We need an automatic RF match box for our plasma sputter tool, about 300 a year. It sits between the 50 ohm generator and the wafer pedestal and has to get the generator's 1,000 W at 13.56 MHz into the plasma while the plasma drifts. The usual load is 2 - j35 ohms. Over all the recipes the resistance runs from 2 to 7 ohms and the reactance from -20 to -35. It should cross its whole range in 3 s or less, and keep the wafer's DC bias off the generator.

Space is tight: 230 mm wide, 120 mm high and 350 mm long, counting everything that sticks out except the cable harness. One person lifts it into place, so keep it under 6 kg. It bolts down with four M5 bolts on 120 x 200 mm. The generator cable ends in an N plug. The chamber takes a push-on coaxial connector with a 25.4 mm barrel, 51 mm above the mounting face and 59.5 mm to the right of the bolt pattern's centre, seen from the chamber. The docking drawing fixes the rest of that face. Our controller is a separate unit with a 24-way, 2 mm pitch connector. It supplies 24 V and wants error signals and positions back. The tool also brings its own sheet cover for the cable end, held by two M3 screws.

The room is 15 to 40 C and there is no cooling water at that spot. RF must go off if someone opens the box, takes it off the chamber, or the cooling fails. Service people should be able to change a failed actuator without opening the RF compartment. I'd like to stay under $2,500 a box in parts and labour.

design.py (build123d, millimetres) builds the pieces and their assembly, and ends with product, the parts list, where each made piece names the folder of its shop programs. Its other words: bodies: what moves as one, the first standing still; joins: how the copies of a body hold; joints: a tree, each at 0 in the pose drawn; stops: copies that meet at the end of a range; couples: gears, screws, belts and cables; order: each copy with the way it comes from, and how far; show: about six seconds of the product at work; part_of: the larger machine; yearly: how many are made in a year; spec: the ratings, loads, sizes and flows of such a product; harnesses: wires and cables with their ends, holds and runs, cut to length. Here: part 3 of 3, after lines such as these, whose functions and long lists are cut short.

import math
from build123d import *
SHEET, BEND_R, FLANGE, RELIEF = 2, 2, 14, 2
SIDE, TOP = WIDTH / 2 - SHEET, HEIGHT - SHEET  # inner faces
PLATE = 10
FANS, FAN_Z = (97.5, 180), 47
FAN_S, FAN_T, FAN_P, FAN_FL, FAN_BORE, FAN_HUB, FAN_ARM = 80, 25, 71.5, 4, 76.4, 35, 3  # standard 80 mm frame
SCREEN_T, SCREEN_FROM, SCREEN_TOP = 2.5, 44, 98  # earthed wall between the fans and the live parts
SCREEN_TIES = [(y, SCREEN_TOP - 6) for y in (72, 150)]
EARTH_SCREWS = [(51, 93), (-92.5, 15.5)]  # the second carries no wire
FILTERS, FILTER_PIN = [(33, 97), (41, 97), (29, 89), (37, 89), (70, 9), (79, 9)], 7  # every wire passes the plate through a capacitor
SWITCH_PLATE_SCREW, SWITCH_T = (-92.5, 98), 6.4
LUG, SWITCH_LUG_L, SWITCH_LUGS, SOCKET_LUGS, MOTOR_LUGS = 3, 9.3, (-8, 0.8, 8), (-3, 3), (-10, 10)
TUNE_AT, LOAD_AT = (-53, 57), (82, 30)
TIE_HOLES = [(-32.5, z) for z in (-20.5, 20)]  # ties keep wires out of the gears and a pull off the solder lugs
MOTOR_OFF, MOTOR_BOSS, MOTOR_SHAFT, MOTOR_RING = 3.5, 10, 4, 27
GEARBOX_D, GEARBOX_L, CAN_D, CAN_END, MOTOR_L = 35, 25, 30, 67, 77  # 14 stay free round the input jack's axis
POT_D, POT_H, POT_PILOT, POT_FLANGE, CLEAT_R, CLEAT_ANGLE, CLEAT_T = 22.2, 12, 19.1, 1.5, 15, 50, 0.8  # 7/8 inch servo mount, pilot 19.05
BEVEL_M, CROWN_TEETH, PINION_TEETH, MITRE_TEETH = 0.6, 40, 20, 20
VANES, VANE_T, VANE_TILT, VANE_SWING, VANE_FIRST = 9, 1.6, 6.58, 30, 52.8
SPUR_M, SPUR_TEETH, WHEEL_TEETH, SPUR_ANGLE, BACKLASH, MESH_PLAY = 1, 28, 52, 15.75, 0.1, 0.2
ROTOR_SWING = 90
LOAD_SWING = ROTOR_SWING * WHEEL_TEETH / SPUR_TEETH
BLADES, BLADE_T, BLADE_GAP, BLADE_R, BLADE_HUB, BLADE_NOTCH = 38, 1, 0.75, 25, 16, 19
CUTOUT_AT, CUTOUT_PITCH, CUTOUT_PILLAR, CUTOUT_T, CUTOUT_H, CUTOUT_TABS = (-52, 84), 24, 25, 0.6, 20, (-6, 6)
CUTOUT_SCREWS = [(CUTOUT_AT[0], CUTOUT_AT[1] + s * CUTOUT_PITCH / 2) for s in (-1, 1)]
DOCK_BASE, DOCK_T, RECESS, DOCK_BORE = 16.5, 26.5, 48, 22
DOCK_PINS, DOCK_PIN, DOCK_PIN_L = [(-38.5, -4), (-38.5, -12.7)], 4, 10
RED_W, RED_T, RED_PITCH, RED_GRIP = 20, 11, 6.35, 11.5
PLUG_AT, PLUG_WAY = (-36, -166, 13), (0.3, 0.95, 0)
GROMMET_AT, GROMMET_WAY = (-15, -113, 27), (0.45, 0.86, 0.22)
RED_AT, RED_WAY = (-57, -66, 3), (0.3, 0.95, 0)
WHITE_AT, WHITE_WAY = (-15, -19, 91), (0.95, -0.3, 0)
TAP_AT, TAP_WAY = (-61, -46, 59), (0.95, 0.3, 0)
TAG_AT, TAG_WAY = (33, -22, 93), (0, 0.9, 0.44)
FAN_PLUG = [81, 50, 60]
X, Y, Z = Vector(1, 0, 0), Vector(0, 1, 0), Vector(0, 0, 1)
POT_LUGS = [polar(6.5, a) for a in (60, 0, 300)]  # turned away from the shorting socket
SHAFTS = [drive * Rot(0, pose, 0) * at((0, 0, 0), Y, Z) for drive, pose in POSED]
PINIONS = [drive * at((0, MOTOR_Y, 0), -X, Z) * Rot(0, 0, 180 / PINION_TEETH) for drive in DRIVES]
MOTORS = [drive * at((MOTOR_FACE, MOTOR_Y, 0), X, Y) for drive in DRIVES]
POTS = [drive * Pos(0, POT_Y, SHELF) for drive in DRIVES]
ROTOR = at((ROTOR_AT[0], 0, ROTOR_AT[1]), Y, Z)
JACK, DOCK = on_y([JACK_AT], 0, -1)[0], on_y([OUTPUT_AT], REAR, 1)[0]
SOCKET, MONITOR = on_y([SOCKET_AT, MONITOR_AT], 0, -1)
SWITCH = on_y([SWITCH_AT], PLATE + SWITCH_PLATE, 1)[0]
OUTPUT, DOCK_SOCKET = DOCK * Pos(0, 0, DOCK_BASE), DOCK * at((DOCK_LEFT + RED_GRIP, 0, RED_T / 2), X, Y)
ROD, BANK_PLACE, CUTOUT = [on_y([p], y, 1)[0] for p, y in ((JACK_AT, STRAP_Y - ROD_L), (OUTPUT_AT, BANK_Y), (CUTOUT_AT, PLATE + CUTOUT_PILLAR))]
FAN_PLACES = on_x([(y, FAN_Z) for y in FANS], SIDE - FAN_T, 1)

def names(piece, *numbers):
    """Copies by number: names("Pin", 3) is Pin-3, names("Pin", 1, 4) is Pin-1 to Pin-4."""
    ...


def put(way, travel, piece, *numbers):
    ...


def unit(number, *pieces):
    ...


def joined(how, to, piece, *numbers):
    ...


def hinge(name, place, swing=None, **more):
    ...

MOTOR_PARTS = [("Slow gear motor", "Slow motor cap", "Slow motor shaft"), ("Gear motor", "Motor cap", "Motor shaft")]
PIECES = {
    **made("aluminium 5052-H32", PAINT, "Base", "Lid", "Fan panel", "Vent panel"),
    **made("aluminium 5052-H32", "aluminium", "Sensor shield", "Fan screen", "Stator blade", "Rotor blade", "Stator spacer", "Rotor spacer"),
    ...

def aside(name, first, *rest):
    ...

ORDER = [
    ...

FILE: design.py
    aside("fan side", "Fan panel-1", put(-Z, 10, "Clinch nut", 7, 9), put(Z, 10, "Clinch nut", 13, 15),
          *[{"put": unit(k, "Fan frame", "Fan rotor"), "from": [-1, 0, 0], "travel": 30} for k in (1, 2)],
          put(-X, 10, "Fan screen"), put(X, 35, "Fan screw", 1, 8)),
    put(X, 40, "@fan side"), put(X, 15, "Black screw", 9, 11), put(X, 15, "Side screw"),
    aside("vent side", "Vent panel-1", put(-Z, 10, "Clinch nut", 10, 12), put(Z, 10, "Clinch nut", 16, 18)),
    put(-X, 30, "@vent side"), put(-X, 15, "Black screw", 12, 14), put(-X, 15, "Side screw", 2), put(-Z, 15, "Floor screw", 1, 6),
    aside("lid", "Lid-1", put(-Z, 10, "Lid pin", 1, 2)), put(Z, 30, "@lid"), put(Z, 15, "Lid screw", 1, 6), put(Z, 15, "Black screw", 1, 8),
    put(-Y, 30, "Shorting plug"),
    put(Z, 10, "Hazard label"), put(Z, 10, "Part label"), put(Y, 10, "Warning label"),
]


def end(on, by, point, out, **more):
    return {"on": on, "by": by, "at": list(point), "out": list(out), **more}


def loose_plug(piece, by, point, way, row):
    return {"drawn": f"{piece}-1", "by": by, "at": list(point), "out": list(way), "row": list(row)}


def lugs(on, place, points, out=None):
    """Solder lugs, given in their unit's own coordinates."""
    pins = [(place * Pos(p)).position for p in points]
    return end(on, "solder", sum(pins, Vector()) / len(pins), out or Plane(place).z_dir, pins={str(k): list(p) for k, p in enumerate(pins, 1)})


def hold(point, along, **by):
    return {"at": list(point), "along": list(along), **by}


def covered(cover, *via):
    return {"via": list(via), "cover": cover}


def filter_pin(k, out, inside=False):
    x, z = FILTERS[k - 1]
    return end(f"Feedthrough capacitor-{k}", "solder", (x, PLATE + LUG if inside else -FILTER_PIN, z), out)


def on_plate(x, z, along):
    """Bedded in silicone on the earthed drive plate."""
    return hold((x, PLATE + 1.5, z), along, by="glue", on="Drive plate-1")


FAN_POLES = [(1, "+24V", "AWG22 red"), (2, "0V", "AWG22 black")]
FAN_LEADS = [(fan, *pole) for fan in ("front", "rear") for pole in FAN_POLES]
# The control plug's pins in turn: net, where it goes, wire, amps; the controller holds the servo amplifiers and fuses
PINOUT = [
    ("TUNE+", "tune motor.1", "AWG22 white", 0.4), ("TUNE-", "tune motor.2", "AWG22 black", 0.4),
    ("LOAD+", "load motor.1", "AWG22 white", 0.4), ("LOAD-", "load motor.2", "AWG22 black", 0.4),
    *[(f"{drive.upper()} {net}", f"{drive} pot.{k}", f"AWG24 {colour}", 0.01) for drive in ("tune", "load")
      for k, (net, colour) in enumerate((("REF", "red"), ("POS", "white"), ("COM", "blue")), 1)],
    *[(net, f"filter {k}.1", "AWG24 brown", 0.1) for k, net in enumerate(("MAG", "PHASE", "INTERLOCK RETURN", "INTERLOCK"), 1)],
    ("GND", "earth.1", "AWG22 green", 0.01),
    *[(net, f"filter {4 + k}.1", wire, 0.2) for k, net, wire in FAN_POLES],
    *[(f"{net} {k}", f"{plug}.{k}", wire, 0.1) for net, plug, wire in (("COVER", "white", "AWG22 white"), ("CHAMBER", "red", "AWG26 PTFE grey")) for k in (1, 2)],
]
READOUT = zip(range(5, 11), ("violet", "blue", "green", "yellow", "orange", "red"))

HARNESSES = [
    {"name": "Control", "after": "Readout plug-1",
     "ends": {
         "plug": loose_plug("Control plug", "DF11 2x12", PLUG_AT, PLUG_WAY, Z),
         "red": loose_plug("Red plug", "JST SM 2", RED_AT, RED_WAY, Z.cross(Vector(RED_WAY))),
         "white": loose_plug("White plug", "KK 2", WHITE_AT, WHITE_WAY, Z.cross(Vector(WHITE_WAY))),
         "readout": loose_plug("Readout plug", "JST PH 6", TAP_AT, TAP_WAY, Z),
         **{f"{drive} motor": lugs(f"{MOTOR_PARTS[k][1]}-1", MOTORS[k], [(x, -MOTOR_OFF, -MOTOR_L - LUG) for x in MOTOR_LUGS], -Plane(MOTORS[k]).z_dir)
            for k, drive in enumerate(("tune", "load"))},
         **{f"{drive} pot": lugs(f"Potentiometer-{k + 1}", POTS[k], [(x, y, POT_H + LUG) for x, y in POT_LUGS], out)
            for k, (drive, out) in enumerate((("tune", (0, -0.9, -0.45)), ("load", (0, -0.9, 0.45))))},
         **{f"filter {k}": filter_pin(k, -Y) for k in range(1, 7)},
         "earth": end("Earth screw-1", "ring M3", (EARTH_SCREWS[0][0], 0, EARTH_SCREWS[0][1]), (-0.6, 0, -0.8), row=[0, -1, 0])},
     "holds": {
         "neck": hold((-31, -151, 15), (0.35, 0.9, 0.25)), "band": hold((-25, -136, 20), (0.38, 0.89, 0.25)),
         "grommet": hold(Vector(GROMMET_AT) + Vector(GROMMET_WAY) * 3, GROMMET_WAY, by="Harness grommet-1"),
         "fork": hold((7, -79, 34), (0.6, 0.78, 0.15)),
         "tie": hold((14, -35.5, 67.5), -X, tie="Slow gear motor-1"), "left": hold((0, -38.5, 66), (-0.95, -0.2, -0.25)),
         "low": hold((-36, -44, 35), (-0.5, 0, -0.87)),
         **{name: hold((x, y, LOAD_AT[1] + z), along, tie="Drive bracket-2")
            for (name, x, along), (y, z) in zip((("fan tie", 66, Y), ("lug tie", 54, Z)), TIE_HOLES)},
         "right": hold((51, -36, 63), (-0.3, -0.2, 0.93)), "top": hold((31, -30, 80), (-0.3, 0.3, 0.9)), "tag": hold(TAG_AT, TAG_WAY, by="Marker tie-1"),
         "pot": hold((70, -42, 68), X),  # the wires pass under the shorting plug's way
         "white 1": hold((26, -51, 69), (0.3, 0.4, 0.87)), "white 2": hold((26, -35, 89), (-0.5, 0.7, 0.5)),
         "readout 1": hold((-19, -42, 65), -X), "readout 2": hold((-47, -43, 60), (-0.97, -0.2, -0.1)),
         "red 1": hold((-34, -41, 9), (-0.3, -0.6, -0.7))},
     "runs": [
         ["plug", 16, "neck"], covered("shrink", "neck", 17, "band"), covered("white sleeve", "band", 29, "grommet"),
         covered("shrink", "grommet", 37, "fork"),
         covered("braid", "fork", 53, [18, -60, 47], "white 1"), covered("white sleeve", "white 1", 27, "white 2"),
         covered("shrink", "white 2", 46, "white"),
         covered("braid", "fork", 85, [24, -59, 42], [36, -46, 58], "tie", 14, "left"),
         covered("white sleeve", "left", 20, "readout 1"), covered("shrink", "readout 1", 29, "readout 2"), ["readout 2", 15, "readout"],
         covered("braid", "left", 51, [-17, -42, 54], "low"), ["low", 43, "load motor"], covered("shrink", "low", 50, [-48, -42, 12], "tune pot"),
         covered("shrink", "low", 28, "red 1"), ["red 1", 37, "red"],
         covered("braid", "fork", 78, [39, -53, 36], "lug tie", 13, "right"), ["right", 30, [54, -28, 73], "tune motor"],
         covered("white sleeve", "right", 22, "pot"), ["pot", 36, [84, -37, 76], "load pot"],
         covered("white sleeve", "right", 29, "top"), ["top", 37, [32, -13, 82], "earth"], ["top", 17, "tag"],
         *[["tag", 18, f"filter {k}"] for k in range(1, 5)],
         covered("braid", "fork", 85, [48, -52, 24], "fan tie"), ["fan tie", 26, "filter 5"], ["fan tie", 31, "filter 6"]],
     "wires": [
         *[[net, f"plug.{pin}", *rest] for pin, (net, *rest) in enumerate(PINOUT, 1)],
         # the readout branches off at the potentiometers' lugs, so that each crimp takes one wire
         *[[*PINOUT[pin - 1][:2], f"readout.{k}", f"AWG26 {colour}", 0.01] for k, (pin, colour) in enumerate(READOUT, 1)]]},
    {"name": "Interlock", "after": "Thermostat screw-2",
     "ends": {"return": filter_pin(3, (0.5, 0, -0.87), True), "feed": filter_pin(4, (0.87, 0.3, -0.4), True),
              "socket": lugs("Interlock socket-1", SOCKET, [(x, 0, -PLATE - 1 - LUG) for x in SOCKET_LUGS], Y),
              "lid": lugs("Lid switch-1", SWITCH, [(x, -SWITCH_LUG_L, SWITCH_T / 2) for x in SWITCH_LUGS[:2]], -Z),
              "thermostat": lugs("Thermostat-1", CUTOUT, [(x, 0, CUTOUT_H) for x in CUTOUT_TABS], (-0.5, -0.3, -0.8))},
     "holds": {"branch": hold((46, 14, 76), (-0.7, 0, -0.7)),
               **{f"plate {k}": on_plate(x, z, -X) for k, (x, z) in enumerate(((22, 66), (-23, 66), (-50, 79)), 1)},
               "pillar": hold((CUTOUT_AT[0] - 4.8, PLATE + 17, CUTOUT_SCREWS[0][1]), Y, tie="Thermostat pillar-1")},
     "runs": [["feed", 17, "branch"], covered("twisted", "socket", 31, "branch", 28, "plate 1", 47, "plate 2", 32, "plate 3", 33, "lid"),
              ["return", 28, "plate 1"], covered("twisted", "plate 3", 22, "pillar", 34, "thermostat")],
     "wires": [[net, start, to, "AWG24 brown", 0.1] for net, start, to in (
         ("INTERLOCK", "feed.1", "socket.1"), ("INTERLOCK LINK", "socket.2", "lid.1"),
         ("LID SHUT", "lid.2", "thermostat.2"), ("INTERLOCK RETURN", "thermostat.1", "return.1"))]},
    # the sensor's return is the plate, through the board's brass spacers
    {"name": "Sensor", "after": "@sensor",
     "ends": {"sensor": {"board": "Sensor board-1", "ref": "J2"}, **{f"filter {k}": filter_pin(k, (0.4, 0.8, -0.4), True) for k in (1, 2)}},
     "runs": [["sensor", 20, f"filter {k}"] for k in (1, 2)],
     "wires": [[net, f"sensor.{k}", f"filter {k}.1", "AWG26 PTFE brown", 0.01] for k, net in enumerate(("MAG", "PHASE"), 1)]},
    {"name": "Fan feed", "after": "Base screw-1",
     "ends": {**{f"filter {k}": filter_pin(4 + k, Y, True) for k in (1, 2)},
              "plug": {"by": "JST SM 4", "at": FAN_PLUG, "out": [0, 0, -1], "row": [1, 0, 0], "mates": "Fans.plug", "after": "@fan side"}},
     "holds": {"floor": hold((78, 32, SHEET + 2.2), Y, by="glue", on="Base-1")},
     "runs": [["filter 1", 22, "floor"], ["filter 2", 20, "floor"], covered("twisted", "floor", 56, "plug")],
     "wires": [[net, f"filter {pole}.1", f"plug.{k}", wire, 0.1] for k, (_, pole, net, wire) in enumerate(FAN_LEADS, 1)]},
    {"name": "Fans", "after": "Fan screw-8",
     "ends": {"plug": {"by": "JST SM 4", "at": FAN_PLUG, "out": [0, 0, 1], "row": [1, 0, 0], "mates": "Fan feed.plug"},
              **{fan: end(f"Fan frame-{k + 1}", "lead", (SIDE - FAN_T + 2.5, FANS[k], FAN_Z + FAN_S / 2), (0, -0.7, 0.7)) for k, fan in enumerate(("front", "rear"))}},
     "holds": {f"tie {k}": hold((SIDE - FAN_T + 2.2, y, SCREEN_TOP - 2), Y, tie="Fan screen-1") for k, (y, _) in enumerate(SCREEN_TIES, 1)},
     "runs": [["plug", 38, "tie 1", 80, "tie 2", 34, "rear"], ["tie 1", 29, "front"]],
     "wires": [[net, f"plug.{k}", f"{fan}.{pole}", wire, 0.1] for k, (fan, pole, net, wire) in enumerate(FAN_LEADS, 1)]},
    {"name": "Monitor", "after": "@sensor",
     "ends": {"sensor": {"board": "Sensor board-1", "ref": "J3", "row": [1, 0, 0], "exit": [0, 0, -1]},
              "jack": lugs("Monitor jack-1", MONITOR, [(0, 0, -PLATE - LUG), (0, 1.8, -PLATE - 1)], (0.9, 0.45, 0))},
     "holds": {"plate": on_plate(-42, 46, (-0.7, 0, -0.7))},
     "runs": [["sensor", 46, "plate", 37, "jack"]],
     "cables": [{"kind": "coax 50 ohm", "d": 1.4, "from": "sensor", "to": "jack", "amps": 0.01}]},
    # a 750 mm lead in the box's kit joins this socket to the red plug
    {"name": "Dock", "after": "Dock socket-1",
     "ends": {"socket": end("Dock socket-1", "lead", DOCK_SOCKET.position, -X, row=[0, 0, -1], pitch=RED_PITCH),
              **{f"pin {k}": end(f"Docking pin-{k}", "solder", (DOCK * Pos(x, y, DOCK_T - DOCK_PIN_L)).position, -Y) for k, (x, y) in enumerate(DOCK_PINS, 1)}},
     "runs": [["socket", 22, "pin 1"], ["socket", 26, "pin 2"]],
     "wires": [[f"DOCKED {k}", f"socket.{k}", f"pin {k}.1", "AWG24 PTFE red", 0.1] for k in (1, 2)]},
]

ON_SHAFT = "Stop arm", "Hub set screw", "Bevel wheel", "Mitre gear", "Set screw"
BEVEL_RATIO = PINION_TEETH / CROWN_TEETH
product = {
    "name": "Automatic RF match box",
    "yearly": 300,
    "part_of": "plasma sputter tool",
    "pieces": PIECES,
    "bodies": {
        "case": ["Base-1"],
        "tune motor": ["Slow motor shaft-1", "Bevel pinion-1", "Set screw-7"],
        "vanes": unit(1, "Vane shaft", "Tune spindle", "Cross pin", *ON_SHAFT) + names("Vane", 1, VANES) + ["Set screw-3"],
        "tune pot": ["Pot shaft-1", "Mitre gear-3", "Set screw-5"],
        "load motor": ["Motor shaft-1", "Bevel pinion-2", "Set screw-8"],
        "load shaft": unit(2, *ON_SHAFT) + ["Load shaft-1", "Spur pinion-1", "Set screw-4", "Hub set screw-3"],
        "load pot": ["Pot shaft-2", "Mitre gear-4", "Set screw-6"],
        "rotor": unit(1, "Rotor shaft", "Contact nut", "Jam nut", "Circlip", "Rotor shim", "Spur wheel") + ["Cross pin-2"]
        + names("Rotor nut", 1, 2) + names("Rotor blade", 1, BLADES) + names("Rotor spacer", 1, BLADES - 1),
        "front fan": ["Fan rotor-1"], "rear fan": ["Fan rotor-2"]},
    "joins": [
        # set screws, motor screws, cleats, tie rods and the input jack go in with thread locker, which is not listed
        # clinch nuts, bushes and spring pins are drawn as fitted, without their oversize
        *joined("press", "Base-1", "Clinch nut", 1, 6),
        *joined("press", "Fan panel-1", "Clinch nut", 7, 9), *joined("press", "Fan panel-1", "Clinch nut", 13, 15),
        *joined("press", "Vent panel-1", "Clinch nut", 10, 12), *joined("press", "Vent panel-1", "Clinch nut", 16, 18),
        *joined("press", "Base-1", "Mounting nut", 1, 4), *joined("weld", "Lid-1", "Lid pin", 1, 2),
        *joined("press", "Input strap-1", "Clinch nut", 19, 22), ["Lap nut-1", "Input strap-1", "press"], ["Lap nut-2", "Output strap-1", "press"],
        ["Bush-1", "Drive plate-1", "press"], ["Load bush-1", "Drive plate-1", "press"], ["Bush-2", "Vane support-1", "press"],
        ["Rotor bush-1", "Front frame-1", "press"], ["Rotor bush-2", "Rear frame-1", "press"],
        ["Shorting plug-1", "Interlock socket-1", "press"],
        *joined("press", "Drive plate-1", "Stop pin", 1, 3), ["Cross pin-1", "Tune spindle-1", "press"], ["Cross pin-2", "Rotor shaft-1", "press"],
        *joined("stake", "Slip spring-1", "Contact rivet", 1, 4),
        *joined("glue", "Vane shaft-1", "Vane", 1, VANES), ["Tune spindle-1", "Vane shaft-1", "glue"], ["Coil-1", "Coil comb-1", "glue"],
        ["Input rod-1", "Sensor board-1", "solder"], ["Pickup coil-1", "Sensor board-1", "solder"],
        ["Hazard label-1", "Lid-1", "glue"], ["Part label-1", "Lid-1", "glue"], ["Warning label-1", "Base-1", "glue"]],
    "joints": [
        # the gearboxes' friction keeps the settings; the potentiometers have no stops of their own
        hinge("tune motor", PINIONS[0], VANE_SWING / BEVEL_RATIO, holds_by=["Slow motor shaft-1", "Slow gear motor-1"]),
        hinge("vanes", SHAFTS[0], VANE_SWING), hinge("tune pot", POTS[0]),
        hinge("load motor", PINIONS[1], LOAD_SWING / BEVEL_RATIO, holds_by=["Motor shaft-1", "Gear motor-1"]),
        hinge("load shaft", SHAFTS[1], LOAD_SWING), hinge("load pot", POTS[1]), hinge("rotor", ROTOR, ROTOR_SWING),
        hinge("front fan", FAN_PLACES[0]), hinge("rear fan", FAN_PLACES[1])],
    "stops": [
        {"joint": "vanes", "at": VANE_SWING, "between": ["Stop arm-1", "Stop pin-2"]},
        {"joint": "vanes", "at": -VANE_SWING, "between": ["Stop arm-1", "Stop pin-1"]},
        *[{"joint": "load shaft", "at": s * LOAD_SWING, "between": ["Stop arm-2", "Stop pin-3"]} for s in (1, -1)]],
    "couples": [
        {"follows": "vanes", "drive": "tune motor", "ratio": -BEVEL_RATIO, "between": ["Bevel wheel-1", "Bevel pinion-1"]},
        {"follows": "tune pot", "drive": "vanes", "ratio": 1, "between": ["Mitre gear-3", "Mitre gear-1"]},
        {"follows": "load shaft", "drive": "load motor", "ratio": -BEVEL_RATIO, "between": ["Bevel wheel-2", "Bevel pinion-2"]},
        {"follows": "load pot", "drive": "load shaft", "ratio": 1, "between": ["Mitre gear-4", "Mitre gear-2"]},
        {"follows": "rotor", "drive": "load shaft", "ratio": -SPUR_TEETH / WHEEL_TEETH, "between": ["Spur wheel-1", "Spur pinion-1"]}],
    "harnesses": HARNESSES,
    "order": ORDER,
    "show": [
        {"move": {"load motor": 320, "tune motor": -58, "front fan": 1440, "rear fan": 1440}, "seconds": 2},
        {"move": {"load motor": -320, "tune motor": 58, "front fan": 3240, "rear fan": 3240}, "seconds": 2.5},
        {"move": {"load motor": 0, "tune motor": 0, "front fan": 4320, "rear fan": 4320}, "seconds": 1.5}],
    # volts: the supply of motors and fans; watts: the RF passed on, of which 90 to 125 stay in the box
    "spec": {"mates": [["Input jack-1", "N jack"], ["Mounting nut-1", "M5"]], "volts": 24, "watts": 1000, "range_c": [15, 40], "grams": 4800},
}
